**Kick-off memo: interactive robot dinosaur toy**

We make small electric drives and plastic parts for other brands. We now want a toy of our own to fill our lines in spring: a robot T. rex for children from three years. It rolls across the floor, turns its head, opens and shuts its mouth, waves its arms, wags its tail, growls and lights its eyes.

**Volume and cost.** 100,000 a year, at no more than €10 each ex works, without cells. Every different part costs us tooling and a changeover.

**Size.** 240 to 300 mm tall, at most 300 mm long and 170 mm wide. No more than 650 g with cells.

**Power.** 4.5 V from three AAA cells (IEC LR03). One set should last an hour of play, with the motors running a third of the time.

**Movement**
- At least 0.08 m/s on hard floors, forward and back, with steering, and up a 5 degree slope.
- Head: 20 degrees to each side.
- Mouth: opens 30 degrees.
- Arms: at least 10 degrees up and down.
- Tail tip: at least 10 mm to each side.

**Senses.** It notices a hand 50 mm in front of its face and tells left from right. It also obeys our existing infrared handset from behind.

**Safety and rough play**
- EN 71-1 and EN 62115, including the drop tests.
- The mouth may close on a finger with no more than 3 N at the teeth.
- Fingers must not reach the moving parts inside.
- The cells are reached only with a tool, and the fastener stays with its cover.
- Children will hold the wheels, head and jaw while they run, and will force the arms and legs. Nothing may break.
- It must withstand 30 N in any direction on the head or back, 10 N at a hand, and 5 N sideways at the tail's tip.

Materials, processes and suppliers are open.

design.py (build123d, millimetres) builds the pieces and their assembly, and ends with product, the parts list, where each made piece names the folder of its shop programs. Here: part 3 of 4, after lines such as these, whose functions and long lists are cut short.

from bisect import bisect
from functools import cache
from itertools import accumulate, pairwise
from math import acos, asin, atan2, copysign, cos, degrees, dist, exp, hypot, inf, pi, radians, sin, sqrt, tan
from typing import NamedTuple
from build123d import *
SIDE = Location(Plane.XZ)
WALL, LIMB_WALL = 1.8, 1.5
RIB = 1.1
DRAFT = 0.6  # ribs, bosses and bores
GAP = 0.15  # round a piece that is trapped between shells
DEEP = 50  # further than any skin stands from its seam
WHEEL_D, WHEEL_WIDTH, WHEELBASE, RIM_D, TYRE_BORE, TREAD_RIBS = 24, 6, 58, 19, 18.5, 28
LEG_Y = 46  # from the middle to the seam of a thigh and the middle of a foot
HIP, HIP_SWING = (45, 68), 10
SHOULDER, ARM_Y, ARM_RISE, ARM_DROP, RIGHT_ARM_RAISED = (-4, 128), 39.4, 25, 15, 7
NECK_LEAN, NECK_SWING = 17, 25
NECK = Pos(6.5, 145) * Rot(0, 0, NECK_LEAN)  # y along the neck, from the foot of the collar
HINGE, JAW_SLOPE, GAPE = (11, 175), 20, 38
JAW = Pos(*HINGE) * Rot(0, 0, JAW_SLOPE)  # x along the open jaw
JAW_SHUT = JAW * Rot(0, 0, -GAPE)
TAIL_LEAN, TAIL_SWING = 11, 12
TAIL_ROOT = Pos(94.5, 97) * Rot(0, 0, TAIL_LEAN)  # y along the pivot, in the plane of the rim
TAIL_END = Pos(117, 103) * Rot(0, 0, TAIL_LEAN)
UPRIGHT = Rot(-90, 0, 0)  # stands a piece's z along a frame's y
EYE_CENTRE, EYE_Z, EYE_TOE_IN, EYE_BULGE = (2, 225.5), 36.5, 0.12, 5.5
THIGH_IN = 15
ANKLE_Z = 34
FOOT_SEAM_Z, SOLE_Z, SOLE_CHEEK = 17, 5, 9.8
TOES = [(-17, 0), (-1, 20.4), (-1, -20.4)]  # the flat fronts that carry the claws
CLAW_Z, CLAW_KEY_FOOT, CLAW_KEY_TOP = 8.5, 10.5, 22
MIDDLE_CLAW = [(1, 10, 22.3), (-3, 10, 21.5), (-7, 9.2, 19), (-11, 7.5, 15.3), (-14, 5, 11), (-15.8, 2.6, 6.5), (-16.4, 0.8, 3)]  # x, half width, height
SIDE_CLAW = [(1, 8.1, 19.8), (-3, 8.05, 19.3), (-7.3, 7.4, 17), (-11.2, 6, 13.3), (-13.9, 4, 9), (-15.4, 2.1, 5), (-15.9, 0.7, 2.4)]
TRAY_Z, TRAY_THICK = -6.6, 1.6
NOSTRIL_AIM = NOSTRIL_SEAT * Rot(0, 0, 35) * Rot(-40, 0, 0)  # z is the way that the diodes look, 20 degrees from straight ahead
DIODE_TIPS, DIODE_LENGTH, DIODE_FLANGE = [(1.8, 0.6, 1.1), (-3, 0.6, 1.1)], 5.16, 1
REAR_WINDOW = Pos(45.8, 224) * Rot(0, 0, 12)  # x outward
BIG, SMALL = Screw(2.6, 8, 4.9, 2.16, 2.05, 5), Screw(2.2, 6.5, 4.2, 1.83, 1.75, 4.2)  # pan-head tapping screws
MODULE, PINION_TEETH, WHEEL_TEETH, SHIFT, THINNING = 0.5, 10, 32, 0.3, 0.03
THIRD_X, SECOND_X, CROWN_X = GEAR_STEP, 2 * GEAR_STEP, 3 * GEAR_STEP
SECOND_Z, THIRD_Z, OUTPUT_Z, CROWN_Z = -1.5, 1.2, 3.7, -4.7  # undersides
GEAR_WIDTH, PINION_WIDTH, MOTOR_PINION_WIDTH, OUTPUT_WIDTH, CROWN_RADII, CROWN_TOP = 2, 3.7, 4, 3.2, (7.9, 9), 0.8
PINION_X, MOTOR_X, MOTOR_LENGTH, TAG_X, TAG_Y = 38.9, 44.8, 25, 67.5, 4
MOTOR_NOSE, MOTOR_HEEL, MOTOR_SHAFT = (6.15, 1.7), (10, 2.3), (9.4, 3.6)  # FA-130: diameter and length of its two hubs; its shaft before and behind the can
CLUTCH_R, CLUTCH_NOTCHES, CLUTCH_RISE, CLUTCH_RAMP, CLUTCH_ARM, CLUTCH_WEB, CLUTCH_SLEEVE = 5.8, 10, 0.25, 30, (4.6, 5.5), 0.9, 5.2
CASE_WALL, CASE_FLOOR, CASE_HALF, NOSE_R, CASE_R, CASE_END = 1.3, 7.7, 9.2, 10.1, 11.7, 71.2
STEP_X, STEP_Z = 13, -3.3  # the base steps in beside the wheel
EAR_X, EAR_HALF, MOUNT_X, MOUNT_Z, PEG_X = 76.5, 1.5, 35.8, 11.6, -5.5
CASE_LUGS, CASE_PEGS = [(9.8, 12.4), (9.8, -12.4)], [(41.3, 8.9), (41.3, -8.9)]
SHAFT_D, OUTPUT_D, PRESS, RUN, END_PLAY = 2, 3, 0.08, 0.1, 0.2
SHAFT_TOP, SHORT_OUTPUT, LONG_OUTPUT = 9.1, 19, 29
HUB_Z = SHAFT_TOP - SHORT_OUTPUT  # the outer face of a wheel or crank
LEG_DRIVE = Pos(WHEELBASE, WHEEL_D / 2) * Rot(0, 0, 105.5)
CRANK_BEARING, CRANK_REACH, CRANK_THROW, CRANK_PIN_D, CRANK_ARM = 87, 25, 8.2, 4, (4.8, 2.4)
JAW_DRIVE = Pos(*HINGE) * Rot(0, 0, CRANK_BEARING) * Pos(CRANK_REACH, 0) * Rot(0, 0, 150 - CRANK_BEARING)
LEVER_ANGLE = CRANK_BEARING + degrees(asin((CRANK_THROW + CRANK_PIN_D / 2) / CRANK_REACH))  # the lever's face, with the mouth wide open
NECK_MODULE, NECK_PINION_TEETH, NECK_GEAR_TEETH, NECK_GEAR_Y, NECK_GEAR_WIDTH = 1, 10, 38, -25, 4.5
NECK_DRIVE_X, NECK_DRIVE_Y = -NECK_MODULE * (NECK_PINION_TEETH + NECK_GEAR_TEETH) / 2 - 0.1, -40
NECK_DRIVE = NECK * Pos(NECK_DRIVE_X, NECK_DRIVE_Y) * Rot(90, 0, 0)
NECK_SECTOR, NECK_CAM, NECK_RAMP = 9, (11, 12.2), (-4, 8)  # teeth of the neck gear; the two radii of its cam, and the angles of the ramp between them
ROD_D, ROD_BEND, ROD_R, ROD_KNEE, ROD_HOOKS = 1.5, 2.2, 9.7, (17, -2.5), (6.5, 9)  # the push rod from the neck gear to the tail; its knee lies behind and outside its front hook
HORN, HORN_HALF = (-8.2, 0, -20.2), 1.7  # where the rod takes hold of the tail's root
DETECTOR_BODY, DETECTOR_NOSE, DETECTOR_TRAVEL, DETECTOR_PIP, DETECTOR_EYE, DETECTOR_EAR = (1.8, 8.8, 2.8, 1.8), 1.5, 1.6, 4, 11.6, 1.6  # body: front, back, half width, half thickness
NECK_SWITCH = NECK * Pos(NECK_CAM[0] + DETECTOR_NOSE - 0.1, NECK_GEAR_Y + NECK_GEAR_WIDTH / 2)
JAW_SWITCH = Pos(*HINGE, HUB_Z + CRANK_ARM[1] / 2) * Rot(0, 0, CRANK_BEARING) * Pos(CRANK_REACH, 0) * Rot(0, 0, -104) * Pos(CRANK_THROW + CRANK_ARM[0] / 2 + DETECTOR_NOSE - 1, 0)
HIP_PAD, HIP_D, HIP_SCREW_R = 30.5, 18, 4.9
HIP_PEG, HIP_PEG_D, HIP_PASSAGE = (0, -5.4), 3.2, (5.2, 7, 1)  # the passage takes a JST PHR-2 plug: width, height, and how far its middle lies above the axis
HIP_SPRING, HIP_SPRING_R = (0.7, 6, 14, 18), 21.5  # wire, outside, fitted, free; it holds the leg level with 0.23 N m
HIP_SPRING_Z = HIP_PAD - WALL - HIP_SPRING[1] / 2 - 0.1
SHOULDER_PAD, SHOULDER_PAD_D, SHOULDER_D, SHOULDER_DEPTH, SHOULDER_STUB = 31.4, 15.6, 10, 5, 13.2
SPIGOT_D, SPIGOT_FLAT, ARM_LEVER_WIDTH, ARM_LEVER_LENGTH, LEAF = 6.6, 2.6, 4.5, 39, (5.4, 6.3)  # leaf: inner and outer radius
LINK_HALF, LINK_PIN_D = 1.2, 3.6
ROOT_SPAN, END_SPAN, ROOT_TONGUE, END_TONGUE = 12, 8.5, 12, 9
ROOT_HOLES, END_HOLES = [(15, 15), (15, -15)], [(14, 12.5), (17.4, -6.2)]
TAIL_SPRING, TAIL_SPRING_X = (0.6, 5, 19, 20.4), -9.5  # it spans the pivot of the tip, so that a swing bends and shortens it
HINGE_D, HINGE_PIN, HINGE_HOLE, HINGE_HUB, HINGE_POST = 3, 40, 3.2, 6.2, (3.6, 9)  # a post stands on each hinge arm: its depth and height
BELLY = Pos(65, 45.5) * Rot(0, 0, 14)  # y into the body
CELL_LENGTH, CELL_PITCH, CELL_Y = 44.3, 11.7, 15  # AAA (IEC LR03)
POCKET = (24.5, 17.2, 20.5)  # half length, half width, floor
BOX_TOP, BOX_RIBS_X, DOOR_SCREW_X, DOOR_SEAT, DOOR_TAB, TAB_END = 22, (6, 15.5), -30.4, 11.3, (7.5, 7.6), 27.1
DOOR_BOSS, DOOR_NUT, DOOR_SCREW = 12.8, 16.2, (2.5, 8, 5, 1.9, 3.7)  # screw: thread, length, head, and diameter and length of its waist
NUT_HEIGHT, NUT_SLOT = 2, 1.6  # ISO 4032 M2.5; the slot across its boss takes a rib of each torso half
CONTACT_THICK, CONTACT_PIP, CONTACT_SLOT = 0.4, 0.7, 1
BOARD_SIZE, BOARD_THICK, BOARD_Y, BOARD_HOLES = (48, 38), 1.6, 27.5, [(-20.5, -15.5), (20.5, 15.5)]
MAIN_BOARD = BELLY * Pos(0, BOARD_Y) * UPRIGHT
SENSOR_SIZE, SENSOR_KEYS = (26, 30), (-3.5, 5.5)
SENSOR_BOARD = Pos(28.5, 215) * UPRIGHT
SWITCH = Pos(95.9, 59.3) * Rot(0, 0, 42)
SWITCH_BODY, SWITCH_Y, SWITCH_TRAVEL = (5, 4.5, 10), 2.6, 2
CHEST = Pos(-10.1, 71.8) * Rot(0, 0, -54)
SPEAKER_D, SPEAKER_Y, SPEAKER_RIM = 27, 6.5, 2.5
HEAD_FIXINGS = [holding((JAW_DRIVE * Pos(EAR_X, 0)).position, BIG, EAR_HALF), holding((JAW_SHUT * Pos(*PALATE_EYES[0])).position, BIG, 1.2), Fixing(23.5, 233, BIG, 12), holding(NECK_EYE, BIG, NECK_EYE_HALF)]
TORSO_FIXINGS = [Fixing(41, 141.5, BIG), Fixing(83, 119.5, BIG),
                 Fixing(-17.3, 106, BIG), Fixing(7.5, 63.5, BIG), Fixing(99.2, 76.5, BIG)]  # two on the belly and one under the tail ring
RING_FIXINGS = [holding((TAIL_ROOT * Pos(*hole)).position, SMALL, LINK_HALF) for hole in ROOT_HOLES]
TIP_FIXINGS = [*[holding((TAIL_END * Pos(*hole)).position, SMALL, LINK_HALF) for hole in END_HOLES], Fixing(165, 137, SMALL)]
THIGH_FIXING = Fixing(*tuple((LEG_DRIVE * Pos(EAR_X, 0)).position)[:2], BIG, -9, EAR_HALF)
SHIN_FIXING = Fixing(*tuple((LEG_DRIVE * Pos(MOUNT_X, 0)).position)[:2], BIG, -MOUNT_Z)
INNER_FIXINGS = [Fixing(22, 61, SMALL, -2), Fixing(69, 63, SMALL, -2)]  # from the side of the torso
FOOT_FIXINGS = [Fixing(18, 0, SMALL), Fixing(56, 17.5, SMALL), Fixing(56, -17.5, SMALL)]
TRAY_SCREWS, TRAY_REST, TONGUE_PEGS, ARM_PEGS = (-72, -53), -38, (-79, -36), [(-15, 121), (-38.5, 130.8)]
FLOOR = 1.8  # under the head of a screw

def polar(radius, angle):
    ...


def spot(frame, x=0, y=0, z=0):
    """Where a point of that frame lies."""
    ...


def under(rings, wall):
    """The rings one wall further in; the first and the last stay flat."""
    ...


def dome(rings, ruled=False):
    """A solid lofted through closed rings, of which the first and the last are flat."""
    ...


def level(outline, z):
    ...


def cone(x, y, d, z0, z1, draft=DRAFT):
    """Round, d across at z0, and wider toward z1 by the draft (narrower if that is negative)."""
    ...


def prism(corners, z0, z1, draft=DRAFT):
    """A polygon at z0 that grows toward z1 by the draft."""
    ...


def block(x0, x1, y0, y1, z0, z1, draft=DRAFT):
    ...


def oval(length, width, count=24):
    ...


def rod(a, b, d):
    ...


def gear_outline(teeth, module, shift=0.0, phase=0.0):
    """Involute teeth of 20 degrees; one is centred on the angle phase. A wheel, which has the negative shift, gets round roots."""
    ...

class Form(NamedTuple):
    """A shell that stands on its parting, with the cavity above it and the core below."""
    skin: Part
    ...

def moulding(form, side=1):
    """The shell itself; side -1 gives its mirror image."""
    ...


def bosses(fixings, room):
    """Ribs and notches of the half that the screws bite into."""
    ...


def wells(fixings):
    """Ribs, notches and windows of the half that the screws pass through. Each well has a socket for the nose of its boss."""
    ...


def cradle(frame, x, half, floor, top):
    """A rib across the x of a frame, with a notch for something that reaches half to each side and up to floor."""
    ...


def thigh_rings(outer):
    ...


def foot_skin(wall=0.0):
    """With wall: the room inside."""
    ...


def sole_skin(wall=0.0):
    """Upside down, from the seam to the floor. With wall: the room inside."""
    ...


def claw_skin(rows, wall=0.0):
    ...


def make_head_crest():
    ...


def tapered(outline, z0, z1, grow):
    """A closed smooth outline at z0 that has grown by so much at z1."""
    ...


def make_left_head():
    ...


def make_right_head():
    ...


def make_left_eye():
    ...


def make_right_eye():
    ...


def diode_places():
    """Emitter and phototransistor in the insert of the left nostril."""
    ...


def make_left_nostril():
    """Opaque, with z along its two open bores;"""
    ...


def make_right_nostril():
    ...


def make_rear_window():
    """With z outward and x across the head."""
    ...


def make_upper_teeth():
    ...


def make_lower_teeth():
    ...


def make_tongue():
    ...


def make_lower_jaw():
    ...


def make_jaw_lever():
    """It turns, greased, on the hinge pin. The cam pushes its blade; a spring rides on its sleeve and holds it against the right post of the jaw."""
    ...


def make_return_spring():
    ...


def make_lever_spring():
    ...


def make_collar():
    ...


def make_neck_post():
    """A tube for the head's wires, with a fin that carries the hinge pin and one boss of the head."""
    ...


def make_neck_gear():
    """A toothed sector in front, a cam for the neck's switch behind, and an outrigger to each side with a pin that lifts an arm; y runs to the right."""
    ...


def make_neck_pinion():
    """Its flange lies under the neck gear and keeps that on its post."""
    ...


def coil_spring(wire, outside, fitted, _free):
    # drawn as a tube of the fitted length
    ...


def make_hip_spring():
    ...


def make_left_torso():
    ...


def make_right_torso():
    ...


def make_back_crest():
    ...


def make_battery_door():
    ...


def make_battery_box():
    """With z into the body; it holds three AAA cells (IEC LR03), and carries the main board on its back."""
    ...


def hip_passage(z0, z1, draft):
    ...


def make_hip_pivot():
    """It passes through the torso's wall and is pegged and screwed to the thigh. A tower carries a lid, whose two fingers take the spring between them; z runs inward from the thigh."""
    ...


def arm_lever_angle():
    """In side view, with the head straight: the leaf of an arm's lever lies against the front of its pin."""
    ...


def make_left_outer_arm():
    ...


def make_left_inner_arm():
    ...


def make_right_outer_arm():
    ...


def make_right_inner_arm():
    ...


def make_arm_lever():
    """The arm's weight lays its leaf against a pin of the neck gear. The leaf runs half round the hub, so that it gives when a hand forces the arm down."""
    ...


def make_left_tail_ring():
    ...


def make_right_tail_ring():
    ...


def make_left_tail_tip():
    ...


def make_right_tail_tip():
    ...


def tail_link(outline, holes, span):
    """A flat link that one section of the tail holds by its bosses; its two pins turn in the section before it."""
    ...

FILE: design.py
def horn_hole(length):
    """In the root link, parallel to the neck, so that both hooks of the rod go in together."""
    way = polar(1, 90 + NECK_LEAN - TAIL_LEAN)
    return rod(Vector(HORN) - way * 3, Vector(HORN) + way * length, ROD_D + 0.3)


def make_tail_root_link():
    """A horn on its right side takes the push rod."""
    (x, y), (eye, _, deep) = ROOT_HOLES[0], HORN
    half = [(8, y - 9), (x + 1, y - 2.5), (x - 2, y + 2.5), (6, ROOT_SPAN), (-ROOT_TONGUE, ROOT_SPAN)]
    plate = tail_link([*half, *[(u, -v) for u, v in half[::-1]]], ROOT_HOLES, ROOT_SPAN)
    with BuildPart() as link:
        with BuildSketch(Plane.XZ):
            with Locations((eye, deep)):
                Circle(2.2)
            Polygon((eye - 2.15, deep - 0.3), (eye + 2.1, deep - 0.6), (2, -LINK_HALF), (eye - 3, -LINK_HALF), align=None)
        extrude(amount=2 * HORN_HALF, both=True)
        add(block(-20, 20, -HORN_HALF, HORN_HALF, deep, 0, 0.55) + block(-20, 20, -HORN_HALF, HORN_HALF, deep, deep - 3, -0.55), mode=Mode.INTERSECT)
        add(plate)
        add(horn_hole(3), mode=Mode.SUBTRACT)
    return link.part


def make_tail_end_link():
    wire, outside, fitted, _ = TAIL_SPRING
    seat, ((x0, y0), (x1, y1)) = TAIL_SPRING_X + fitted, END_HOLES
    window = [(-END_TONGUE, 4.5), (-4, 4.5), (-2, 3.3), (seat, 3.3)]
    outline = [(-END_TONGUE, -END_SPAN), (x1 - 2, -END_SPAN), (x1 + 2, y1 + 2), (x0 + 2, y0 - 2), (x0 - 2, y0 + 1), (5.5, END_SPAN), (-END_TONGUE, END_SPAN), *window, *[(x, -y) for x, y in window[::-1]]]
    plate = tail_link(outline, END_HOLES, END_SPAN)
    with BuildPart() as link:
        add(plate)
        add([rod((seat + 1.4, 0, 0), (seat, 0, 0), outside + 0.6), rod((seat, 0, 0), (seat - 3, 0, 0), outside - 2 * wire - 0.5)])  # seat of the spring
    return link.part


def rod_place():
    """In side view: the top of the rod's hole in the neck gear, with x toward the horn and y along the neck."""
    hole = NECK * Pos(0, NECK_GEAR_Y + NECK_GEAR_WIDTH, -ROD_R)
    horn = spot(hole.inverse() * TAIL_ROOT, *HORN)
    return hole * Rot(0, degrees(atan2(-horn.Z, horn.X)), 0)


def rod_corners():
    horn, above = spot(rod_place().inverse() * TAIL_ROOT, *HORN), ROD_D / 2 + 0.25
    hook = horn.Y + HORN_HALF + 1.8
    return [Vector(p) for p in ((0, above - ROD_HOOKS[0]), (0, above), (ROD_KNEE[0], above, ROD_KNEE[1]), (horn.X, hook), (horn.X, hook - ROD_HOOKS[1]))]


def make_tail_rod():
    """It wags the tail as the head turns. The rib of the neck's lower bearing keeps it in its holes."""
    with BuildPart() as link:
        with BuildLine() as path:
            FilletPolyline(*rod_corners(), radius=ROD_BEND)
        with BuildSketch(Plane(path.line @ 0, z_dir=path.line % 0)):
            Circle(ROD_D / 2)
        sweep()
    return link.part


def make_tail_spring():
    return coil_spring(*TAIL_SPRING)


# ---------------------------------------------------------------- legs

def thigh_form(outer):
    rings = thigh_rings(outer)
    skin, room = dome(rings), dome(under(rings, LIMB_WALL if outer else WALL))
    ankle = block(20, 80, 0, ANKLE_Z, -1, DEEP)
    seat = cradle(LEG_DRIVE, 44, CASE_R, CASE_HALF, 3)
    if outer:
        ribs, notches, windows = wells([THIGH_FIXING])
        more, pilots = bosses(INNER_FIXINGS, room)
        x, y, screw, *_ = SHIN_FIXING
        ribs.append(cone(x, y, screw.head + 2.4, MOUNT_Z, DEEP))
        windows.append(cone(x, y, screw.head + 0.4, MOUNT_Z + FLOOR, DEEP) + cone(x, y, screw.d + 0.25, MOUNT_Z, MOUNT_Z + FLOOR, 0))
        return Form(skin, room, [*ribs, *more, seat], notches + pilots, [*windows, ankle])
    ribs, notches, windows = wells(INNER_FIXINGS)
    more, pilots = bosses([THIGH_FIXING], room)
    thrust = cone(*HIP, 25, THIGH_IN - 0.5, LEG_Y - HIP_PAD, 0) - cone(*HIP, HIP_D + 0.2, THIGH_IN - 1, DEEP, 0)
    hip = [(HIP[0] + way * HIP_SCREW_R, HIP[1]) for way in (1, -1)]
    ribs += [cone(*at, SMALL.boss, CASE_HALF + 0.3, DEEP) for at in hip]
    windows += [Pos(*HIP) * hip_passage(THIGH_IN - WALL - 0.3, THIGH_IN + 2, 1), *[cone(*at, SMALL.pilot, THIGH_IN, CASE_HALF + 0.3, -DRAFT) for at in hip]]
    peg = Pos(*HIP) * cone(*HIP_PEG, HIP_PEG_D, THIGH_IN + FLOOR - 0.1, THIGH_IN - 0.5, 1)
    return Form(skin.fuse(thrust, peg), room, [*ribs, *more, seat], notches + pilots, [*windows, ankle])


def make_left_outer_thigh():
    return moulding(thigh_form(True))


def make_left_inner_thigh():
    return moulding(thigh_form(False), -1)


def make_right_outer_thigh():
    return moulding(thigh_form(True), -1)


def make_right_inner_thigh():
    return moulding(thigh_form(False))


def toe_fronts(skin, room):
    """Skin and room of a foot's half, with a flat wall at the front of each toe."""
    fronts = lambda back: [block(x - 15, x + back, *((-15, 15) if not y else (copysign(12 - back, y), 2 * y)), -1, 30) for x, y in TOES]
    return skin.cut(*fronts(0)), room.cut(*fronts(WALL))


def claw_slots(reach):
    return [block(x - 1, x + WALL + 1, y - 2.15, y + 2.15, reach + GAP, -1) for x, y in TOES]


def foot_cover_form():
    """With z up from the seam."""
    land = ANKLE_Z - FOOT_SEAM_Z
    skin, room = toe_fronts(foot_skin(), foot_skin(LIMB_WALL))
    skin, room = skin - block(28, 90, -30, 30, land, DEEP, 50), room - block(27, 90, -30, 30, land - WALL, DEEP, 50)
    ribs, notches = bosses(FOOT_FIXINGS, room)
    axle = WHEEL_D / 2 - FOOT_SEAM_Z
    ribs += [block(-0.9, 0.9, way * (WHEEL_WIDTH / 2 + 0.9), way * (WHEEL_WIDTH / 2 + 2.6), axle + 1.55, DEEP) for way in (1, -1)]  # they hold the front axle down
    ribs += [block(-4, 4, way * (WHEEL_WIDTH / 2 + 1.2), way * (WHEEL_WIDTH / 2 + 1.2 + RIB), axle + 2.9, DEEP) for way in (1, -1)]
    # two ribs bear on the lugs of the gearbox; the front one leans with it
    front, rear = (spot(LEG_DRIVE, *lug) + Vector(0, SMALL.boss / 2 + 0.3 - FOOT_SEAM_Z) for lug in CASE_LUGS)
    ribs += [block(front.X - 7, front.X, -1.5, 1.5, front.Y, DEEP), block(rear.X - 1.2, rear.X + 8, -1.5, 1.5, rear.Y, DEEP)]
    middle = spot(LEG_DRIVE, 22).X
    window = [block(middle - x, middle + x, -y - GAP, y + GAP, land - WALL - 3, DEEP) for x, y in ((12.7, CASE_HALF), (3.4, MOUNT_Z))]  # for the gearbox and its boss
    lean = block(middle - 12.5, front.X + 1, -2.2, 2.2, front.Y - 0.5, DEEP) - Pos(0, 0, -FOOT_SEAM_Z) * SIDE * LEG_DRIVE * block(-20, 70, CASE_R + 0.3, 40, -9, 9, 0)
    return Form(skin, room, ribs, notches + claw_slots(CLAW_KEY_TOP - FOOT_SEAM_Z), [window[0].fuse(window[1], lean)])


def make_foot_cover():
    return moulding(foot_cover_form())


def sole_form():
    """Upside down, with z down from the seam."""
    skin, room = toe_fronts(sole_skin(), sole_skin(WALL))
    ribs, notches, windows = wells(FOOT_FIXINGS)
    axle, floor = FOOT_SEAM_Z - WHEEL_D / 2, FOOT_SEAM_Z - SOLE_Z - WALL
    for way in (1, -1):  # bearings of the front axle
        ribs.append(block(-3, 3, way * (WHEEL_WIDTH / 2 + 0.5), way * (WHEEL_WIDTH / 2 + 4.4), axle - 2.5, DEEP))
    notches.append(block(-1.56, 1.56, -6.15, 6.15, axle, 0) + rod((0, -6.15, axle), (0, 6.15, axle), 3.1))
    lug = spot(LEG_DRIVE, *CASE_LUGS[0])
    under_lug = FOOT_SEAM_Z - lug.Y + SMALL.boss / 2 + 0.25
    ribs.append(block(lug.X - 5.5, lug.X + 1.3, -1.3, 1.3, 0, DEEP) - block(lug.X - SMALL.boss / 2 - 0.3, lug.X + 4, -3, 3, under_lug, -1, 0))  # saddle of the gearbox's front lug
    # a round cheek on either side of the gearbox's nose and its wheel
    cheek = Solid.make_cylinder(SOLE_CHEEK, 40, Plane((WHEELBASE, -20, axle), z_dir=(0, 1, 0)))
    skin = skin.fuse(*[cheek & block(30, 90, way * (0.5 - HUB_Z), way * (2.3 - HUB_Z), floor + 0.5, 2 * FOOT_SEAM_Z, -2) for way in (1, -1)])
    windows += [block(-11.5, 11.5, -WHEEL_WIDTH / 2 - 0.35, WHEEL_WIDTH / 2 + 0.35, floor - 0.3, DEEP), block(WHEELBASE - 11.6, WHEELBASE + 11.6, HUB_Z - 0.6, 0.6 - HUB_Z, floor - 2, DEEP)]
    return Form(skin, room, ribs, notches + claw_slots(FOOT_SEAM_Z - CLAW_KEY_FOOT), windows)


def make_sole():
    return moulding(sole_form())


def claw_form(rows, nub=False):
    """Hollow from below; a key at its back lies in slots of sole and cover."""
    foot, top = CLAW_KEY_FOOT - CLAW_Z, CLAW_KEY_TOP - CLAW_Z
    skin = claw_skin(rows) - block(-0.1, 5, -15, 15, 0, 30)
    skin = skin.fuse(block(-1, WALL + 1.8, -2, 2, foot, top, -DRAFT), block(WALL + 0.2, WALL + 1.8, -4, 4, foot, top, -DRAFT))
    room = claw_skin(rows[:-2], 2) - block(-2.1, 5, -15, 15, 0, 30)
    foot_print = lambda size: [(x * size - 7.8, y * size) for x, y in oval(7.6, 5, 16)]
    stud = [dome([level(foot_print(size), z) for z, size in ((-6.5, 0.32), (-5.5, 0.58), (-3.2, 0.82), (0, 1))]) + tapered(foot_print(1), 0, 24, 0.35)]
    below = block(-60, 60, -60, 60, 0, -60, 0) + block(-0.1, 60, -60, 60, 0, foot)
    return Form(skin, room, stud if nub else [], parting=below)


def make_middle_claw():
    """The nub under it meets the floor if the toy pitches forward."""
    return moulding(claw_form(MIDDLE_CLAW, True))


def make_side_claw():
    return moulding(claw_form(SIDE_CLAW))


def wheel_hub(bore):
    with BuildPart() as hub:
        Cylinder(RIM_D / 2, WHEEL_WIDTH)
        for way in (1, -1):
            with BuildSketch(Plane.XY.offset(way * 0.8)):
                Circle(RIM_D / 2 - 1.5)
                Circle(3.2, mode=Mode.SUBTRACT)
            extrude(amount=way * WHEEL_WIDTH, mode=Mode.SUBTRACT)
        Hole(bore / 2)
        chamfer(hub.edges().filter_by(GeomType.CIRCLE).filter_by(lambda e: abs(e.radius - 5.6) > 3.5), 0.3)
    return hub.part


def make_drive_hub():
    return wheel_hub(OUTPUT_D - PRESS)


def make_idler_hub():
    return wheel_hub(OUTPUT_D + 0.2)


def make_tyre():
    """It is stretched over its rim."""
    with BuildPart() as tyre:
        with BuildSketch():
            Circle(WHEEL_D / 2)
            Circle(TYRE_BORE / 2, mode=Mode.SUBTRACT)
            with PolarLocations(WHEEL_D / 2, TREAD_RIBS, 180 / TREAD_RIBS):
                Rectangle(1.2, 1, mode=Mode.SUBTRACT)
        extrude(amount=WHEEL_WIDTH / 2, both=True)
    return tyre.part


# ---------------------------------------------------------------- gearbox

def case_body(less, height, start=None):
    """The outline of the case, less a wall, with its draft; start cuts off the nose."""
    nose, wide = NOSE_R - less, CASE_R - less
    half = [(CASE_END - less, wide), (32, wide), (25, nose), (start or -nose, nose)]
    with BuildPart() as case:
        with BuildSketch() as plan:
            Polygon(*half, *[(x, -y) for x, y in half[::-1]], align=None)
            if not start:
                fillet(plan.vertices().group_by(Axis.X)[0], nose - 0.2)
        extrude(amount=height, taper=DRAFT)
    return case.part

def case_form(lid):
    ear = prism([(CASE_END - 1, -10), (EAR_X + 2, -4), (EAR_X + 4.2, -1.5), (EAR_X + 4.2, 1.5), (EAR_X + 2, 4), (CASE_END - 1, 10)], 0, EAR_HALF, 0)
    motor_end = MOTOR_X + MOTOR_LENGTH
    ribs = [block(MOTOR_X - 1.5, MOTOR_X - 0.15, -12, 12, 0, DEEP)]
    # the two hubs of an FA-130 motor, and the rear end of its shaft
    notches = [rod((MOTOR_X - 2, 0, 0), (MOTOR_X + 1, 0, 0), MOTOR_NOSE[0] + GAP), rod((motor_end - 1, 0, 0), (motor_end + MOTOR_HEEL[1] + GAP, 0, 0), MOTOR_HEEL[0] + GAP)]
    windows = [cone(EAR_X, 0, BIG.boss + 0.4, 0, EAR_HALF, 0) + block(motor_end + MOTOR_HEEL[1] + GAP, EAR_X, -1.4, 1.4, 0, EAR_HALF, 0)]
    lug_top = FLOOR if lid else 5.6
    lug_r = SMALL.boss / 2 + 0.2
    lugs = [cone(x, y, 2 * lug_r, 0, lug_top, -DRAFT) + block(x - lug_r + 0.1, x + lug_r - 0.1, copysign(NOSE_R + 0.2, y), y, 0, lug_top, -DRAFT) for x, y in CASE_LUGS]
    lugs += [block(x - 8, x + 8, y * 0.75, copysign(NOSE_R + 0.9, y), 0, FLOOR if lid else -STEP_Z - 0.2, -DRAFT) for x, y in CASE_LUGS]
    # Each gear turns, greased, on a still pin between two bosses: x, and the height of the boss's face.
    height = GEAR_WIDTH + PINION_WIDTH + END_PLAY
    if lid:
        skin, room = case_body(0, CASE_HALF), case_body(CASE_WALL, CASE_FLOOR)
        seats = [(THIRD_X, THIRD_Z + height, 8.2), (SECOND_X, SECOND_Z + height, 8.2), (CROWN_X, CROWN_TOP + END_PLAY, 8.2)]
        thrust = OUTPUT_Z + OUTPUT_WIDTH + 2 * END_PLAY
        ribs.append(cone(0, 0, 5.4, thrust, DEEP))
        windows += [cone(0, 0, OUTPUT_D + 0.12, thrust, CASE_HALF, 0), cone(PEG_X, 0, 2.55, CASE_FLOOR, CASE_HALF, 0)]
        windows += [cone(x, y, SMALL.d + 0.2, 0, FLOOR, 0) for x, y in CASE_LUGS]
        notches += [cone(x, y, 1.45, 0, 1.8, 0) for x, y in CASE_PEGS]
    else:
        skin = case_body(0, -STEP_Z) + case_body(0, CASE_HALF, STEP_X) + cone(MOUNT_X, 0, BIG.boss, MOUNT_Z, CASE_FLOOR + 0.5)
        room = case_body(CASE_WALL, -STEP_Z - CASE_WALL) + case_body(CASE_WALL, CASE_FLOOR, STEP_X + CASE_WALL)
        seats = [(THIRD_X, END_PLAY - THIRD_Z, 2.3), (SECOND_X, 5.2, 8.2), (CROWN_X, 0.05 - CROWN_Z, 8.2)]
        shelf = block(SECOND_X - 3.2, SECOND_X - 1.2, -1.5, 1.5, END_PLAY - SECOND_Z, 8.5)  # under the second gear, clear of the crown
        ribs += [shelf, cone(0, 0, 5.2, -0.7, 3), cone(MOUNT_X, 0, BIG.boss, 5.1, DEEP), block(-4.4, -2, -1.5, 1.5, END_PLAY - OUTPUT_Z, 3), *[cone(x, y, 1.25, 0, -1.5, 0) for x, y in CASE_PEGS]]
        windows += [cone(0, 0, OUTPUT_D + 0.12, -0.7, -STEP_Z, 0), cone(MOUNT_X, 0, BIG.pilot, MOUNT_Z, 5.1, -DRAFT), block(TAG_X - 1.6, TAG_X + 1.6, -TAG_Y - 1.6, TAG_Y + 1.6, CASE_FLOOR, CASE_HALF, 0)]
        notches += [cone(x, y, SMALL.pilot, 0, lug_top, -DRAFT) for x, y in CASE_LUGS]
    ribs += [cone(x, 0, 3.9, z, 8.5 if deep > 3 else 3, 0.5) for x, z, deep in seats] + [cone(x, y, 3.4, 0, DEEP) for x, y in CASE_PEGS]
    notches += [cone(x, 0, SHAFT_D + 0.04 * lid, z, deep, 0) for x, z, deep in seats]  # the pins are tight in the base
    return Form(skin.fuse(ear, *lugs), room, ribs, notches, windows)


def make_gearbox_lid():
    return moulding(case_form(True))


def make_gearbox_base():
    return moulding(case_form(False), -1)


def pinion_outline():
    return gear_outline(PINION_TEETH, MODULE, SHIFT, 180 / PINION_TEETH)


def make_motor_pinion():
    with BuildPart() as pinion:
        extrude(pinion_outline(), MOTOR_PINION_WIDTH, (0, 0, 1))
        Hole((SHAFT_D - PRESS) / 2)
    return pinion.part


def make_spur_gear():
    with BuildPart() as gear:
        extrude(gear_outline(WHEEL_TEETH, MODULE, -SHIFT), GEAR_WIDTH, (0, 0, 1))
        extrude(Pos(0, 0, GEAR_WIDTH) * pinion_outline(), PINION_WIDTH, (0, 0, 1))
        Hole((SHAFT_D + RUN) / 2)
    return gear.part


def clutch_tooth(more=0.0):
    """The tooth on the x axis; with more, its notch."""
    tip, foot = CLUTCH_R + CLUTCH_RISE + more, CLUTCH_ARM[1] - 0.15
    half = (tip - foot) / tan(radians(CLUTCH_RAMP))
    return [(foot - 0.3, -half), (foot, -half), (tip, 0), (foot, half), (foot - 0.3, half)]


def make_output_gear():
    """It turns free on the sleeve of its clutch."""
    with BuildPart() as gear:
        extrude(gear_outline(WHEEL_TEETH, MODULE, -SHIFT), OUTPUT_WIDTH, (0, 0, 1))
        with BuildSketch(Plane.XY.offset(CLUTCH_WEB)):
            Circle(CLUTCH_R)
            with PolarLocations(0, CLUTCH_NOTCHES):
                Polygon(*clutch_tooth(0.01), align=None)
        extrude(amount=OUTPUT_WIDTH, mode=Mode.SUBTRACT)
        Hole((CLUTCH_SLEEVE + RUN) / 2)
    return gear.part


def make_gear_clutch():
    """Two spokes carry two arms each, one for either way of turning."""
    inner, outer = CLUTCH_ARM
    top, teeth = OUTPUT_WIDTH + END_PLAY, 2 * 360 / CLUTCH_NOTCHES
    with BuildPart() as clutch:
        with BuildSketch(Plane.XY.offset(CLUTCH_WEB + 0.05)):
            Circle(outer)
            with Locations([Rot(0, 0, turn + way * teeth) for turn in (0, 180) for way in (1, -1)]):
                Polygon(*clutch_tooth(), align=None)
            Circle(inner, mode=Mode.SUBTRACT)
            Rectangle(0.9, 2 * CLUTCH_R, mode=Mode.SUBTRACT)
            Rectangle(inner + outer, 1.8)
        extrude(amount=top - CLUTCH_WEB - 0.05)
        Cylinder(CLUTCH_SLEEVE / 2, top, align=(Align.CENTER, Align.CENTER, Align.MIN))
        Hole((OUTPUT_D - PRESS) / 2)
    return clutch.part


def make_crown_gear():
    """Its teeth grow blunter and steeper toward the middle, as those of a face gear do."""
    disc, tips = 1.4, 2.55
    sections = [Wire.make_polygon([(r, -root, disc), (r, root, disc), (r, tip, tips), (r, -tip, tips)]) for r, root, tip in zip(CROWN_RADII, (0.47, 0.57), (0.19, 0.12))]
    one = Solid.make_loft(sections, True)
    with BuildPart() as gear:
        Cylinder(CROWN_RADII[1] + 0.05, disc, align=(Align.CENTER, Align.CENTER, Align.MIN))
        with PolarLocations(0, WHEEL_TEETH, 180 / WHEEL_TEETH):
            add(one)
        extrude(Pos(0, 0, disc) * pinion_outline(), CROWN_TOP - CROWN_Z - disc, (0, 0, 1))
        Hole((SHAFT_D + RUN) / 2)
    return gear.part


def pin(d, length):
    with BuildPart() as shaft:
        Cylinder(d / 2, length, align=(Align.CENTER, Align.CENTER, Align.MIN))
        chamfer(shaft.edges().filter_by(GeomType.CIRCLE), d / 10)
    return shaft.part


def make_short_shaft():
    """Knurled under its clutch and its wheel or crank."""
    return pin(OUTPUT_D, SHORT_OUTPUT)


def make_long_shaft():
    """Knurled under its clutch and the neck pinion."""
    return pin(OUTPUT_D, LONG_OUTPUT)


def make_mouth_cam():
    """Its pin pushes the jaw's lever; the end of its arm presses a switch when the mouth is shut."""
    with BuildPart() as cam:
        with BuildSketch():
            Circle(4.5)
            with Locations((CRANK_THROW / 2, 0)):
                SlotCenterToCenter(CRANK_THROW, CRANK_ARM[0])
        extrude(amount=CRANK_ARM[1])
        add([cone(0, 0, 6.4, CRANK_ARM[1], WHEEL_WIDTH, -1), cone(CRANK_THROW, 0, CRANK_PIN_D + 0.04, 0, -4.2, -0.55)])
        Hole((OUTPUT_D - PRESS) / 2)
    return cam.part


# ---------------------------------------------------------------- boards and bought pieces

def make_main_board():
    with BuildPart() as board:
        with BuildSketch():
            RectangleRounded(*BOARD_SIZE, 1.5)
            with Locations(*BOARD_HOLES):
                Circle(1.2, mode=Mode.SUBTRACT)
        extrude(amount=BOARD_THICK)
    return board.part


def make_sensor_board():
    with BuildPart() as board:
        with BuildSketch():
            RectangleRounded(*SENSOR_SIZE, 1.5)
            with Locations([(x, way * SENSOR_SIZE[1] / 2) for x in SENSOR_KEYS for way in (1, -1)]):  # keyed to the ribs of the head
                RectangleRounded(1.5, 2.8, 0.6, mode=Mode.SUBTRACT)
        extrude(amount=BOARD_THICK)
    return board.part


def tapping_screw(screw):
    r, head = screw.d / 2, screw.head / 2
    with BuildPart() as part:
        with BuildSketch(Plane.XZ):
            Polygon((0, -screw.length), (0.2 * r, -screw.length), (r, 0.8 * screw.d - screw.length), (r, 0), (head, 0), (head, 0.58 * screw.head_height), (0.67 * head, screw.head_height),
                    (0, screw.head_height), align=None)
        revolve(axis=Axis.Z)
        with BuildSketch(Plane.XY.offset(screw.head_height)):
            Rectangle(screw.d, 0.5)
            Rectangle(0.5, screw.d)
        extrude(amount=-1, mode=Mode.SUBTRACT)
    return part.part


def make_motor_can():
    """Size 130, with its shaft along z from the front face."""
    with BuildPart() as can:
        with BuildSketch():
            Circle(10)
            Rectangle(15, 20, mode=Mode.INTERSECT)
        extrude(amount=-MOTOR_LENGTH)
        add([cone(0, 0, MOTOR_NOSE[0], 0, MOTOR_NOSE[1], 0), cone(0, 0, MOTOR_HEEL[0], -MOTOR_LENGTH, -MOTOR_LENGTH - MOTOR_HEEL[1], 0)])
        with Locations([(-8.2, way * TAG_Y, MOTOR_X - TAG_X) for way in (1, -1)]):
            Box(1.8, 1.6, 0.4)
        Hole(SHAFT_D / 2 + 0.02)
    return can.part


def make_motor_armature():
    return cone(0, 0, SHAFT_D, -MOTOR_LENGTH - MOTOR_SHAFT[1], MOTOR_SHAFT[0], 0)


def make_cell():
    with BuildPart() as cell:
        Cylinder(5.15, CELL_LENGTH - 1.2, align=(Align.CENTER, Align.CENTER, Align.MIN))
        chamfer(cell.edges().filter_by(GeomType.CIRCLE), 0.45)
        Cylinder(1.85, CELL_LENGTH, align=(Align.CENTER, Align.CENTER, Align.MIN))
    return cell.part


def contact(plus, minus, tag=False):
    """A plate against the end wall, with z toward the cells: a pip at each x in plus, a conical spring at each in minus, and a barb behind the divider at x = 0."""
    # The springs are 7 high when free; they are drawn as cones, at the height that the cells leave them
    poles, floor = [*plus, *minus], POCKET[2] - CELL_Y
    reach = 2 * POCKET[0] - CELL_LENGTH - CONTACT_THICK - CONTACT_PIP + 0.3
    with BuildPart() as plate:
        add(block(min(min(poles) - 3.8, -0.8), max(max(poles) + 3.8, 0.8), -3.55, floor, 0, CONTACT_THICK, 0))
        add(block(-0.8, 0.8, floor - 3, floor, 0, CONTACT_SLOT - 0.02, 0))
        for x in plus:
            add(cone(x, 0, 4.4, CONTACT_THICK, CONTACT_THICK + CONTACT_PIP, -45))
        for x in minus:
            add(cone(x, 0, 6.8, CONTACT_THICK, reach, -23) - cone(x, 0, 5.8, CONTACT_THICK, reach, -23))
        if tag:
            add(block(poles[0] - 1.2, poles[0] + 1.2, floor, floor + 4.2, 0, CONTACT_THICK, 0))
    return plate.part


def make_diode():
    """3 mm, leaded."""
    with BuildPart() as diode:
        Cylinder(1.5, DIODE_LENGTH, align=(Align.CENTER, Align.CENTER, Align.MIN))
        fillet(diode.edges().sort_by(Axis.Z)[-1], 1.45)
        Cylinder(1.9, DIODE_FLANGE, align=(Align.CENTER, Align.CENTER, Align.MIN))
        with Locations((1.25, 0, -2), (-1.25, 0, -2)):
            Box(0.5, 0.5, 4)
    return diode.part


def make_speaker():
    with BuildPart() as speaker:
        Cylinder(SPEAKER_D / 2, SPEAKER_RIM, align=(Align.CENTER, Align.CENTER, Align.MIN))
        Cylinder(8, 5.5, align=(Align.CENTER, Align.CENTER, Align.MIN))
        add(cone(0, 0, SPEAKER_D - 4, 0, 1.2, -80), mode=Mode.SUBTRACT)
        with Locations([(11, y, SPEAKER_RIM) for y in (-2, 2)]):
            Box(2, 2, 1)
    return speaker.part


def make_switch_body():
    wide, high, long = SWITCH_BODY
    with BuildPart() as body:
        add(block(-wide / 2, wide / 2, SWITCH_Y, SWITCH_Y + high, -long / 2, long / 2, 0))
        add(block(-1.05, 1.05, SWITCH_Y, SWITCH_Y + 2, -1 - SWITCH_TRAVEL / 2, 1 + SWITCH_TRAVEL / 2, 0), mode=Mode.SUBTRACT)
        with Locations([(0, SWITCH_Y + high + 1, z) for z in (-2.5, 0, 2.5)]):
            Box(0.4, 2, 0.6)
    return body.part


def make_switch_knob():
    return block(-1, 1, -1.4, SWITCH_Y + 1.95, -1, 1, 0)


def make_detector_body():
    front, back, half, thick = DETECTOR_BODY
    with BuildPart() as body:
        add([block(front, back, -half, half, -thick, thick, 0), block(back, DETECTOR_EYE + half, -half, half, thick - DETECTOR_EAR, thick, 0), cone(DETECTOR_PIP, 0, 1.5, thick, thick + 1.4, 0)])
        add([cone(DETECTOR_EYE, 0, SMALL.d + 0.1, -thick, thick, 0), rod((0, 0, 0), (front + DETECTOR_TRAVEL + 1.5, 0, 0), 2 * DETECTOR_NOSE + 0.1)], mode=Mode.SUBTRACT)
        with Locations([(x, half + 1, 0) for x in (4.3, 6.8)]):
            Box(1, 2, 0.3)
    return body.part


def make_detector_plunger():
    return rod((0, 0, 0), (DETECTOR_BODY[0] + 1.5, 0, 0), 2 * DETECTOR_NOSE) + Rot(0, 90, 0) * Solid.make_sphere(DETECTOR_NOSE)


def make_door_screw():
    """Pan head; a washer on its waist keeps it in the door."""
    thread, length, head, waist, plain = DOOR_SCREW
    with BuildPart() as screw:
        with BuildSketch(Plane.XZ):
            Polygon((0, -length), (thread / 2 - 0.3, -length), (thread / 2, 0.3 - length), (thread / 2, -plain), (waist / 2, -plain), (waist / 2, 0), (head / 2, 0), (head / 2, 1), (1.5, 2.1), (0, 2.1),
                    align=None)
        revolve(axis=Axis.Z)
        with BuildSketch(Plane.XY.offset(2.1)):
            Rectangle(thread, 0.5)
            Rectangle(0.5, thread)
        extrude(amount=-1.2, mode=Mode.SUBTRACT)
    return screw.part


def make_door_nut():
    with BuildPart() as nut:
        with BuildSketch():
            RegularPolygon(2.5, 6, major_radius=False)
            Circle(DOOR_SCREW[0] / 2, mode=Mode.SUBTRACT)
        extrude(amount=NUT_HEIGHT)
        add(cone(0, 0, 5, 0, NUT_HEIGHT / 2, 51) + cone(0, 0, 5, NUT_HEIGHT, NUT_HEIGHT / 2, 51), mode=Mode.INTERSECT)
    return nut.part


def make_door_retainer():
    """Its tongues spring over the screw's thread and drop into the waist."""
    with BuildPart() as retainer:
        with BuildSketch():
            Circle(2.3)
            Circle(DOOR_SCREW[3] / 2 + 0.1, mode=Mode.SUBTRACT)
            with PolarLocations(1.2, 3):
                Rectangle(1, 0.5, mode=Mode.SUBTRACT)
        extrude(amount=0.3)
    return retainer.part


def make_washer():
    with BuildPart() as washer:
        Cylinder(4.5, 0.8, align=(Align.CENTER, Align.CENTER, Align.MIN))
        Hole(1.6)
    return washer.part


# ---------------------------------------------------------------- places

FLIP = Rot(180, 0, 0)
LEFT_LEG, RIGHT_LEG = SIDE * Pos(0, 0, LEG_Y), SIDE * Pos(0, 0, -LEG_Y)
LEFT_ARM = SIDE * Pos(0, 0, ARM_Y)
RIGHT_ARM = SIDE * Pos(*SHOULDER, -ARM_Y) * Rot(0, 0, -RIGHT_ARM_RAISED) * Pos(-SHOULDER[0], -SHOULDER[1])
DRIVES = [LEFT_LEG * LEG_DRIVE * FLIP, RIGHT_LEG * LEG_DRIVE, SIDE * NECK_DRIVE, SIDE * JAW_DRIVE]  # left wheel, right wheel, neck, jaw
MOTOR = Pos(MOTOR_X, 0) * Rot(0, -90, 0)
FEET = [Pos(0, way * LEG_Y, FOOT_SEAM_Z) for way in (-1, 1)]
REAR_WHEELS = [drive * Pos(0, 0, HUB_Z + WHEEL_WIDTH / 2) for drive in DRIVES[:2]]
FRONT_WHEELS = [leg * Pos(0, WHEEL_D / 2) for leg in (LEFT_LEG, RIGHT_LEG)]
HIPS = [SIDE * Pos(*HIP, LEG_Y - THIGH_IN) * Rot(0, 180, 0), SIDE * Pos(*HIP, THIGH_IN - LEG_Y)]  # z inward
HIP_SPRINGS = [SIDE * Pos(HIP[0] - HIP_SPRING[2] / 2, HIP[1] + HIP_SPRING_R, way * HIP_SPRING_Z) * Rot(0, 90, 0) for way in (1, -1)]
ARM_LEVER_Z = SHOULDER_PAD - SHOULDER_DEPTH - END_PLAY - ARM_LEVER_WIDTH / 2
SHOULDERS = [SIDE * Pos(*SHOULDER, ARM_LEVER_Z) * FLIP, SIDE * Pos(*SHOULDER, -ARM_LEVER_Z)]  # z inward from the middle of the lever
SWITCHES = [SIDE * NECK_SWITCH, SIDE * JAW_SWITCH]
MOUTH, ROOF, BOX = SIDE * JAW * UPRIGHT, SIDE * JAW_SHUT * UPRIGHT, SIDE * BELLY * UPRIGHT
NECK_PINION = SIDE * NECK * Pos(NECK_DRIVE_X, NECK_GEAR_Y) * UPRIGHT
SPEAKER = SIDE * CHEST * Pos(0, SPEAKER_Y) * UPRIGHT
EYE_LAMPS = [SIDE * Pos(*EYE_CENTRE, EYE_Z - 6), SIDE * Pos(*EYE_CENTRE, 6 - EYE_Z) * FLIP]
CONTACTS = [BOX * Pos(way * POCKET[0], 0, CELL_Y) * Rot(90, -way * 90, 0) for way in (1, -1)]  # rear, front
CELL_ENDS = POCKET[0] - CONTACT_THICK - CONTACT_PIP - CELL_LENGTH


def way_of(frame, x=0, y=0, z=0):
    return tuple(round(v, 5) for v in spot(frame, x, y, z) - spot(frame))


def point(frame, x=0, y=0, z=0):
    return tuple(round(v, 3) for v in spot(frame, x, y, z))


def other_side(frame):
    """The same place on the right side, for a piece that is its own mirror image."""
    plane, across = Plane(frame), lambda v: Vector(v.X, v.Y, -v.Z)
    return Location(Plane(across(plane.origin), across(plane.x_dir), across(plane.z_dir)))


def driven(frame, fixings, side=1):
    """Places of the screws whose bosses are on that side of a frame's seam."""
    return [frame * Pos(f.x, f.y, side * (f.joint - FLOOR)) * (FLIP if side > 0 else Pos()) for f in fixings]


def plunger_pressed():
    """How far the ramp of the neck's cam presses its switch when the head looks ahead."""
    low, high = (polar(r, a) for r, a in zip(NECK_CAM, NECK_RAMP))
    normal = (high - low).normalized().cross(Vector(0, 0, 1))
    return round((normal.dot(low) + DETECTOR_NOSE) / normal.X - spot(NECK.inverse() * NECK_SWITCH).X, 2)


NOSTRILS = [SIDE * NOSTRIL_AIM, SIDE * other_side(NOSTRIL_AIM)]
EMITTERS, DETECTORS = ([SIDE * NOSTRIL_AIM * place, SIDE * other_side(NOSTRIL_AIM * place)] for place in diode_places())
PRESSED = [plunger_pressed(), 0]

if __name__ == "__main__":
    big_screw, small_screw, diode = tapping_screw(BIG), tapping_screw(SMALL), make_diode()
    lid, base, can, armature = make_gearbox_lid(), make_gearbox_base(), make_motor_can(), make_motor_armature()
    pinion, crown, spur, output, short_shaft = make_motor_pinion(), make_crown_gear(), make_spur_gear(), make_output_gear(), make_short_shaft()
    long_pin, short_pin, axle, pivot, washer, cell, clutch = pin(SHAFT_D, 16), pin(SHAFT_D, 10), pin(OUTPUT_D, 12), make_hip_pivot(), make_washer(), make_cell(), make_gear_clutch()
    cover, sole, middle_claw, side_claw = make_foot_cover(), make_sole(), make_middle_claw(), make_side_claw()
    tyre, drive_hub, idler_hub, hip_spring, arm_lever = make_tyre(), make_drive_hub(), make_idler_hub(), make_hip_spring(), make_arm_lever()
    detector, plunger = make_detector_body(), make_detector_plunger()
    assembly = Compound(children=[
        SIDE * make_left_torso(),  # Left torso-1
        SIDE * make_right_torso(),  # Right torso-1
        Pos() * make_back_crest(),  # Back crest-1
        *[place * big_screw for place in driven(SIDE, TORSO_FIXINGS)],  # Torso screw
        SIDE * make_left_head(),  # Left head-1
        SIDE * make_right_head(),  # Right head-1
        Pos() * make_head_crest(),  # Head crest-1
        SIDE * make_left_eye(),  # Left eye-1
        SIDE * make_right_eye(),  # Right eye-1
        *[place * diode for place in EYE_LAMPS],  # Eye LED
        NOSTRILS[0] * make_left_nostril(),  # Left nostril-1
        NOSTRILS[1] * make_right_nostril(),  # Right nostril-1
        *[place * diode for place in EMITTERS],  # Infrared emitter
        *[place * diode for place in DETECTORS],  # Phototransistor
        SIDE * REAR_WINDOW * Rot(0, 90, 0) * make_rear_window(),  # Rear window-1
        SIDE * SENSOR_BOARD * make_sensor_board(),  # Sensor board-1
        ROOF * make_upper_teeth(),  # Upper teeth-1
        *[place * big_screw for place in driven(SIDE, HEAD_FIXINGS)],  # Head screw
        MOUTH * FLIP * make_lower_jaw(),  # Lower jaw-1
        MOUTH * make_lower_teeth(),  # Lower teeth-1
        MOUTH * Pos(0, 0, TRAY_Z + TRAY_THICK) * make_tongue(),  # Tongue-1
        *[MOUTH * Pos(x, 0, TRAY_Z + TRAY_THICK) * small_screw for x in TRAY_SCREWS],  # Tray screw
        SIDE * Pos(*HINGE, -HINGE_PIN / 2) * pin(HINGE_D, HINGE_PIN),  # Hinge pin-1
        SIDE * Pos(*HINGE) * make_return_spring(),  # Return spring-1
        SIDE * JAW * make_jaw_lever(),  # Jaw lever-1
        SIDE * Pos(*HINGE) * make_lever_spring(),  # Lever spring-1
        DRIVES[3] * Pos(0, 0, HUB_Z) * Rot(0, 0, LEVER_ANGLE + 90 - JAW_DRIVE.orientation.Z) * make_mouth_cam(),  # Mouth cam-1
        SIDE * NECK * UPRIGHT * make_collar(),  # Collar-1
        SIDE * NECK * make_neck_post(),  # Neck post-1
        SIDE * NECK * Pos(0, NECK_GEAR_Y) * UPRIGHT * make_neck_gear(),  # Neck gear-1
        NECK_PINION * make_neck_pinion(),  # Neck pinion-1
        *[place * detector for place in SWITCHES],  # Detector switch
        *[place * Pos(pressed, 0) * plunger for place, pressed in zip(SWITCHES, PRESSED)],  # Detector plunger
        *[place * Pos(DETECTOR_EYE, 0, DETECTOR_BODY[3] - DETECTOR_EAR) * FLIP * small_screw for place in SWITCHES],  # Switch screw
        *[drive * base for drive in DRIVES],  # Gearbox base
        *[drive * lid for drive in DRIVES],  # Gearbox lid
        *[drive * Pos(*lug, FLOOR) * small_screw for drive in DRIVES for lug in CASE_LUGS],  # Gearbox screw
        *[drive * MOTOR * can for drive in DRIVES],  # Motor
        *[drive * MOTOR * armature for drive in DRIVES],  # Motor armature
        *[drive * MOTOR * Pos(0, 0, MOTOR_X - PINION_X - MOTOR_PINION_WIDTH) * Rot(0, 0, 180 / PINION_TEETH) * pinion for drive in DRIVES],  # Motor pinion
        *[drive * Pos(CROWN_X, 0, CROWN_Z) * crown for drive in DRIVES],  # Crown gear
        *[drive * Pos(x, 0, z) * spur for x, z in ((SECOND_X, SECOND_Z), (THIRD_X, THIRD_Z)) for drive in DRIVES],  # Spur gear
        *[drive * Pos(0, 0, OUTPUT_Z) * output for drive in DRIVES],  # Output gear
        *[drive * Pos(0, 0, OUTPUT_Z) * clutch for drive in DRIVES],  # Gear clutch
        *[drive * Pos(x, 0, -8) * long_pin for x in (CROWN_X, SECOND_X) for drive in DRIVES],  # Long gear pin
        *[drive * Pos(THIRD_X, 0, -2.05) * short_pin for drive in DRIVES],  # Short gear pin
        *[DRIVES[k] * Pos(0, 0, HUB_Z) * short_shaft for k in (0, 1, 3)],  # Short shaft
        DRIVES[2] * Pos(0, 0, SHAFT_TOP - LONG_OUTPUT) * make_long_shaft(),  # Long shaft-1
        LEFT_ARM * make_left_outer_arm(),  # Left outer arm-1
        LEFT_ARM * make_left_inner_arm(),  # Left inner arm-1
        RIGHT_ARM * make_right_outer_arm(),  # Right outer arm-1
        RIGHT_ARM * make_right_inner_arm(),  # Right inner arm-1
        *[SIDE * Pos(*SHOULDER, way * ARM_LEVER_Z) * Rot(0, 0, arm_lever_angle()) * arm_lever for way in (1, -1)],  # Arm lever
        *[place * Pos(0, 0, ARM_LEVER_WIDTH / 2) * washer for place in SHOULDERS],  # Shoulder washer
        *[place * Pos(0, 0, ARM_LEVER_WIDTH / 2 + 0.8) * big_screw for place in SHOULDERS],  # Shoulder screw
        LEFT_LEG * make_left_outer_thigh(),  # Left outer thigh-1
        LEFT_LEG * make_left_inner_thigh(),  # Left inner thigh-1
        RIGHT_LEG * make_right_outer_thigh(),  # Right outer thigh-1
        RIGHT_LEG * make_right_inner_thigh(),  # Right inner thigh-1
        *[place * big_screw for place in driven(LEFT_LEG, [THIGH_FIXING], -1) + driven(RIGHT_LEG, [THIGH_FIXING])],  # Thigh screw
        *[drive * FLIP * Pos(MOUNT_X, 0, MOUNT_Z + FLOOR) * big_screw for drive in DRIVES[:2]],  # Shin screw
        *[place * small_screw for place in driven(LEFT_LEG, INNER_FIXINGS) + driven(RIGHT_LEG, INNER_FIXINGS, -1)],  # Inner thigh screw
        *[hip * pivot for hip in HIPS],  # Hip pivot
        *[place * hip_spring for place in HIP_SPRINGS],  # Hip spring
        *[hip * Pos(way * HIP_SCREW_R, 0, FLOOR) * small_screw for hip in HIPS for way in (1, -1)],  # Hip screw
        *[foot * cover for foot in FEET],  # Foot cover
        *[foot * FLIP * sole for foot in FEET],  # Sole
        *[place * small_screw for foot in FEET for place in driven(foot, FOOT_FIXINGS)],  # Sole screw
        *[foot * Pos(*TOES[0], CLAW_Z - FOOT_SEAM_Z) * middle_claw for foot in FEET],  # Middle claw
        *[foot * Pos(*toe, CLAW_Z - FOOT_SEAM_Z) * side_claw for foot in FEET for toe in TOES[1:]],  # Side claw
        *[wheel * drive_hub for wheel in REAR_WHEELS],  # Drive hub
        *[wheel * idler_hub for wheel in FRONT_WHEELS],  # Idler hub
        *[wheel * tyre for wheel in REAR_WHEELS + FRONT_WHEELS],  # Tyre
        *[wheel * Pos(0, 0, -6) * axle for wheel in FRONT_WHEELS],  # Front axle
        SIDE * TAIL_ROOT * make_tail_root_link(),  # Tail root link-1
        SIDE * rod_place() * make_tail_rod(),  # Tail rod-1
        SIDE * TAIL_END * Pos(TAIL_SPRING_X, 0) * Rot(0, 90, 0) * make_tail_spring(),  # Tail spring-1
        SIDE * make_left_tail_ring(),  # Left tail ring-1
        SIDE * make_right_tail_ring(),  # Right tail ring-1
        SIDE * TAIL_END * make_tail_end_link(),  # Tail end link-1
        SIDE * make_left_tail_tip(),  # Left tail tip-1
        SIDE * make_right_tail_tip(),  # Right tail tip-1
        *[place * small_screw for place in driven(SIDE, RING_FIXINGS + TIP_FIXINGS)],  # Tail screw
        BOX * make_battery_box(),  # Battery box-1
        BOX * make_battery_door(),  # Battery door-1
        BOX * Pos(DOOR_SCREW_X, 0, DOOR_SEAT) * FLIP * make_door_screw(),  # Door screw-1
        BOX * Pos(DOOR_SCREW_X, 0, DOOR_BOSS + 0.6) * make_door_retainer(),  # Door retainer-1
        BOX * Pos(DOOR_SCREW_X, 0, DOOR_NUT) * Rot(0, 0, 30) * make_door_nut(),  # Door nut-1
        CONTACTS[0] * Pos(-CELL_PITCH / 2, 0) * contact([CELL_PITCH / 2], [-CELL_PITCH / 2]),  # Rear bridge contact-1
        CONTACTS[1] * Pos(-CELL_PITCH / 2, 0) * contact([-CELL_PITCH / 2], [CELL_PITCH / 2]),  # Front bridge contact-1
        CONTACTS[0] * Pos(CELL_PITCH / 2, 0) * contact([], [CELL_PITCH / 2], True),  # Minus terminal-1
        CONTACTS[1] * Pos(CELL_PITCH / 2, 0) * contact([CELL_PITCH / 2], [], True),  # Plus terminal-1
        *[BOX * Pos(way * CELL_ENDS, k * CELL_PITCH, CELL_Y) * Rot(0, way * 90, 0) * cell for k, way in ((-1, -1), (0, 1), (1, -1))],  # Cell
        SIDE * MAIN_BOARD * make_main_board(),  # Main board-1
        *[SIDE * MAIN_BOARD * Pos(*hole, BOARD_THICK) * small_screw for hole in BOARD_HOLES],  # Board screw
        SPEAKER * make_speaker(),  # Speaker-1
        SIDE * SWITCH * make_switch_body(),  # Switch-1
        SIDE * SWITCH * Pos(0, 0, SWITCH_TRAVEL / 2) * make_switch_knob(),  # Switch knob-1
    ])

    X, Y, Z = (1, 0, 0), (0, 1, 0), (0, 0, 1)
    GREEN, WHITE, IVORY, SMOKE = "#8fdc12 plastic", "white plastic", "#ece8da plastic", "#141414 plastic"
    GEARBOXES = ("left wheel", "right wheel", "neck", "jaw")
    OUTPUTS = ("left wheel", "right wheel", "neck pinion", "mouth cam")
    OUTPUT_SHAFTS = ("Short shaft-1", "Short shaft-2", "Long shaft-1", "Short shaft-3")
    CARRIERS = ("left leg", "right leg", "torso", "head")
    SIDES = ("Left", "Right")
    MOTOR_NAME = "brushed DC motor size 130 (FA-130), 4.5 V, 10500 rpm, 0.2 A under load, 0.86 A stalled, knurled shaft, suppressed by 100 nF across its tags"

    def copies(name, *numbers):
        return [f"{name}-{n}" for n in numbers]

    def ones(*names):
        return [f"{name}-1" for name in names]

    def against(way):
        return tuple(-v for v in way)

    def made(material, finish, *names):
        return {name: {"folder": name.lower().replace(" ", "_"), "material": material, "finish": finish} for name in names}

    def bought(standard, *names, **more):
        return {name: {"bought": standard, **more} for name in names}

    def hinge(name, on, frame, axis, **more):
        return {"name": name, "type": "hinge", "on": on, "moves": name, "at": point(frame), "axis": way_of(frame, *axis), **more}

    def put(names, way=None, travel=60, **more):
        return {"put": [names] if isinstance(names, str) else names, **({"from": way, "travel": travel} if way else {}), **more}

    def group(name, *steps):
        return {"group": name, "steps": list(steps)}

    pieces = {
        **made("ABS", GREEN, *[f"{side} {part}" for side in SIDES for part in ("torso", "head", "outer arm", "inner arm", "outer thigh", "inner thigh", "tail ring", "tail tip")],
               "Lower jaw", "Collar", "Foot cover", "Sole", "Battery box", "Battery door", "Gearbox base", "Gearbox lid"),
        **made("ABS", WHITE, "Lower teeth"),
        **made("PVC", WHITE, "Head crest", "Back crest", "Upper teeth", "Middle claw", "Side claw"),
        **made("PVC", "#c81e1e plastic", "Tongue"),
        **made("PC", "#a9c0d0 plastic", "Left eye", "Right eye"),
        **made("ABS", SMOKE, "Left nostril", "Right nostril"),
        **made("PC", SMOKE, "Rear window"),
        **made("TPE", "black rubber", "Tyre"),
        **made("acetal (POM)", SMOKE, "Drive hub", "Idler hub"),
        **made("acetal (POM)", IVORY, "Motor pinion", "Crown gear", "Spur gear", "Output gear", "Mouth cam", "Jaw lever", "Neck post", "Neck gear", "Neck pinion", "Gear clutch", "Arm lever", "Hip pivot",
               "Tail root link", "Tail end link"),
        **made("cold-heading steel C10C", "nickel", "Short shaft", "Long shaft"),
        **made("spring steel", "steel", "Hip spring", "Tail rod", "Tail spring", "Return spring", "Lever spring"),
        **made("FR4", "green", "Main board", "Sensor board"),
        **bought("TAPPING 2.6x8", "Torso screw", "Head screw", "Shoulder screw", "Thigh screw", "Shin screw"),
        **bought("TAPPING 2.2x6.5", "Tray screw", "Gearbox screw", "Inner thigh screw", "Hip screw", "Sole screw", "Tail screw", "Switch screw", "Board screw"),
        **bought("ISO2338 2x16", "Long gear pin"), **bought("ISO2338 2x10", "Short gear pin"), **bought("ISO2338 3x40", "Hinge pin"), **bought("ISO2338 3x12", "Front axle"),
        **bought("captive pan-head screw M2.5 x 8, waisted", "Door screw", material="steel", finish="zinc steel",
                 threads=[{"male": True, "d": DOOR_SCREW[0], "pitch": 0.45, "from": [0, 0, -DOOR_SCREW[4]], "to": [0, 0, -DOOR_SCREW[1]]}]),
        **bought("ISO4032 M2.5", "Door nut"), **bought("push-on retaining washer for M2.5, 4.6 x 0.3", "Door retainer", material="spring steel", finish="zinc steel", flexible=True),
        **bought("wide washer M3, DIN 9021", "Shoulder washer", material="steel", finish="zinc steel"),
        **bought(MOTOR_NAME, "Motor", material="steel", finish="zinc steel", grams=15),
        **bought(MOTOR_NAME, "Motor armature", material="steel", finish="steel"),
        **bought("LED 3", "Eye LED"),
        **bought("infrared LED 3 mm, 940 nm, 60 degree beam, 1.3 V 30 mA 0.04 W", "Infrared emitter", material="PC", finish="clear", grams=0.15),
        **bought("phototransistor 3 mm with daylight filter, 940 nm, 60 degree field, 0.002 W", "Phototransistor", material="PC", finish="black plastic", grams=0.15),
        **bought("CELL AAA", "Cell"),
        **bought("AAA spring contact pair, nickel-plated steel", "Rear bridge contact", "Front bridge contact", material="spring steel", finish="nickel", flexible=True),
        **bought("AAA spring contact with solder tag, nickel-plated steel", "Minus terminal", material="spring steel", finish="nickel", flexible=True),
        **bought("AAA plate contact with solder tag, nickel-plated steel", "Plus terminal", material="spring steel", finish="nickel", flexible=True),
        **bought("speaker 27 mm, 8 ohm 0.5 W", "Speaker", material="steel", finish="black plastic", grams=5),
        **bought("slide switch 10 x 5 mm, 30 V 2 A", "Switch", "Switch knob", material="PA6", finish="black plastic"),
        **bought("detector switch with round plunger, 1.6 mm travel, closes at 0.6 mm, 12 V 0.1 A", "Detector switch", "Detector plunger", material="PA6", finish="black plastic"),
    }

    for name in ("Return spring", "Lever spring"):
        pieces[name]["flexible"] = True

    bodies = {
        "torso": [],
        "head": [*ones("Left head", "Right head", "Head crest", "Left eye", "Right eye", "Left nostril", "Right nostril", "Rear window", "Sensor board", "Upper teeth", "Hinge pin",
                       "Return spring", "Collar", "Neck post", "Neck gear"), *[f"{piece}-{n}" for piece in ("Eye LED", "Infrared emitter", "Phototransistor") for n in (1, 2)],
                 *copies("Head screw", 1, 2, 3, 4), "Detector switch-2", "Switch screw-2"],
        "jaw": [*ones("Lower jaw", "Lower teeth", "Tongue", "Lever spring"), *copies("Tray screw", 1, 2)],
        "jaw lever": ones("Jaw lever"),
        "mouth cam": ones("Mouth cam"),
        "neck pinion": ones("Neck pinion"),
        "tail rod": ones("Tail rod"),
        "tail root": [*ones("Tail root link", "Left tail ring", "Right tail ring", "Tail spring"), *copies("Tail screw", 1, 2)],
        "tail end": [*ones("Tail end link", "Left tail tip", "Right tail tip"), *copies("Tail screw", 3, 4, 5)],
        "switch": ones("Switch knob"),
        "neck switch": ["Detector plunger-1"],
        "jaw switch": ["Detector plunger-2"],
    }
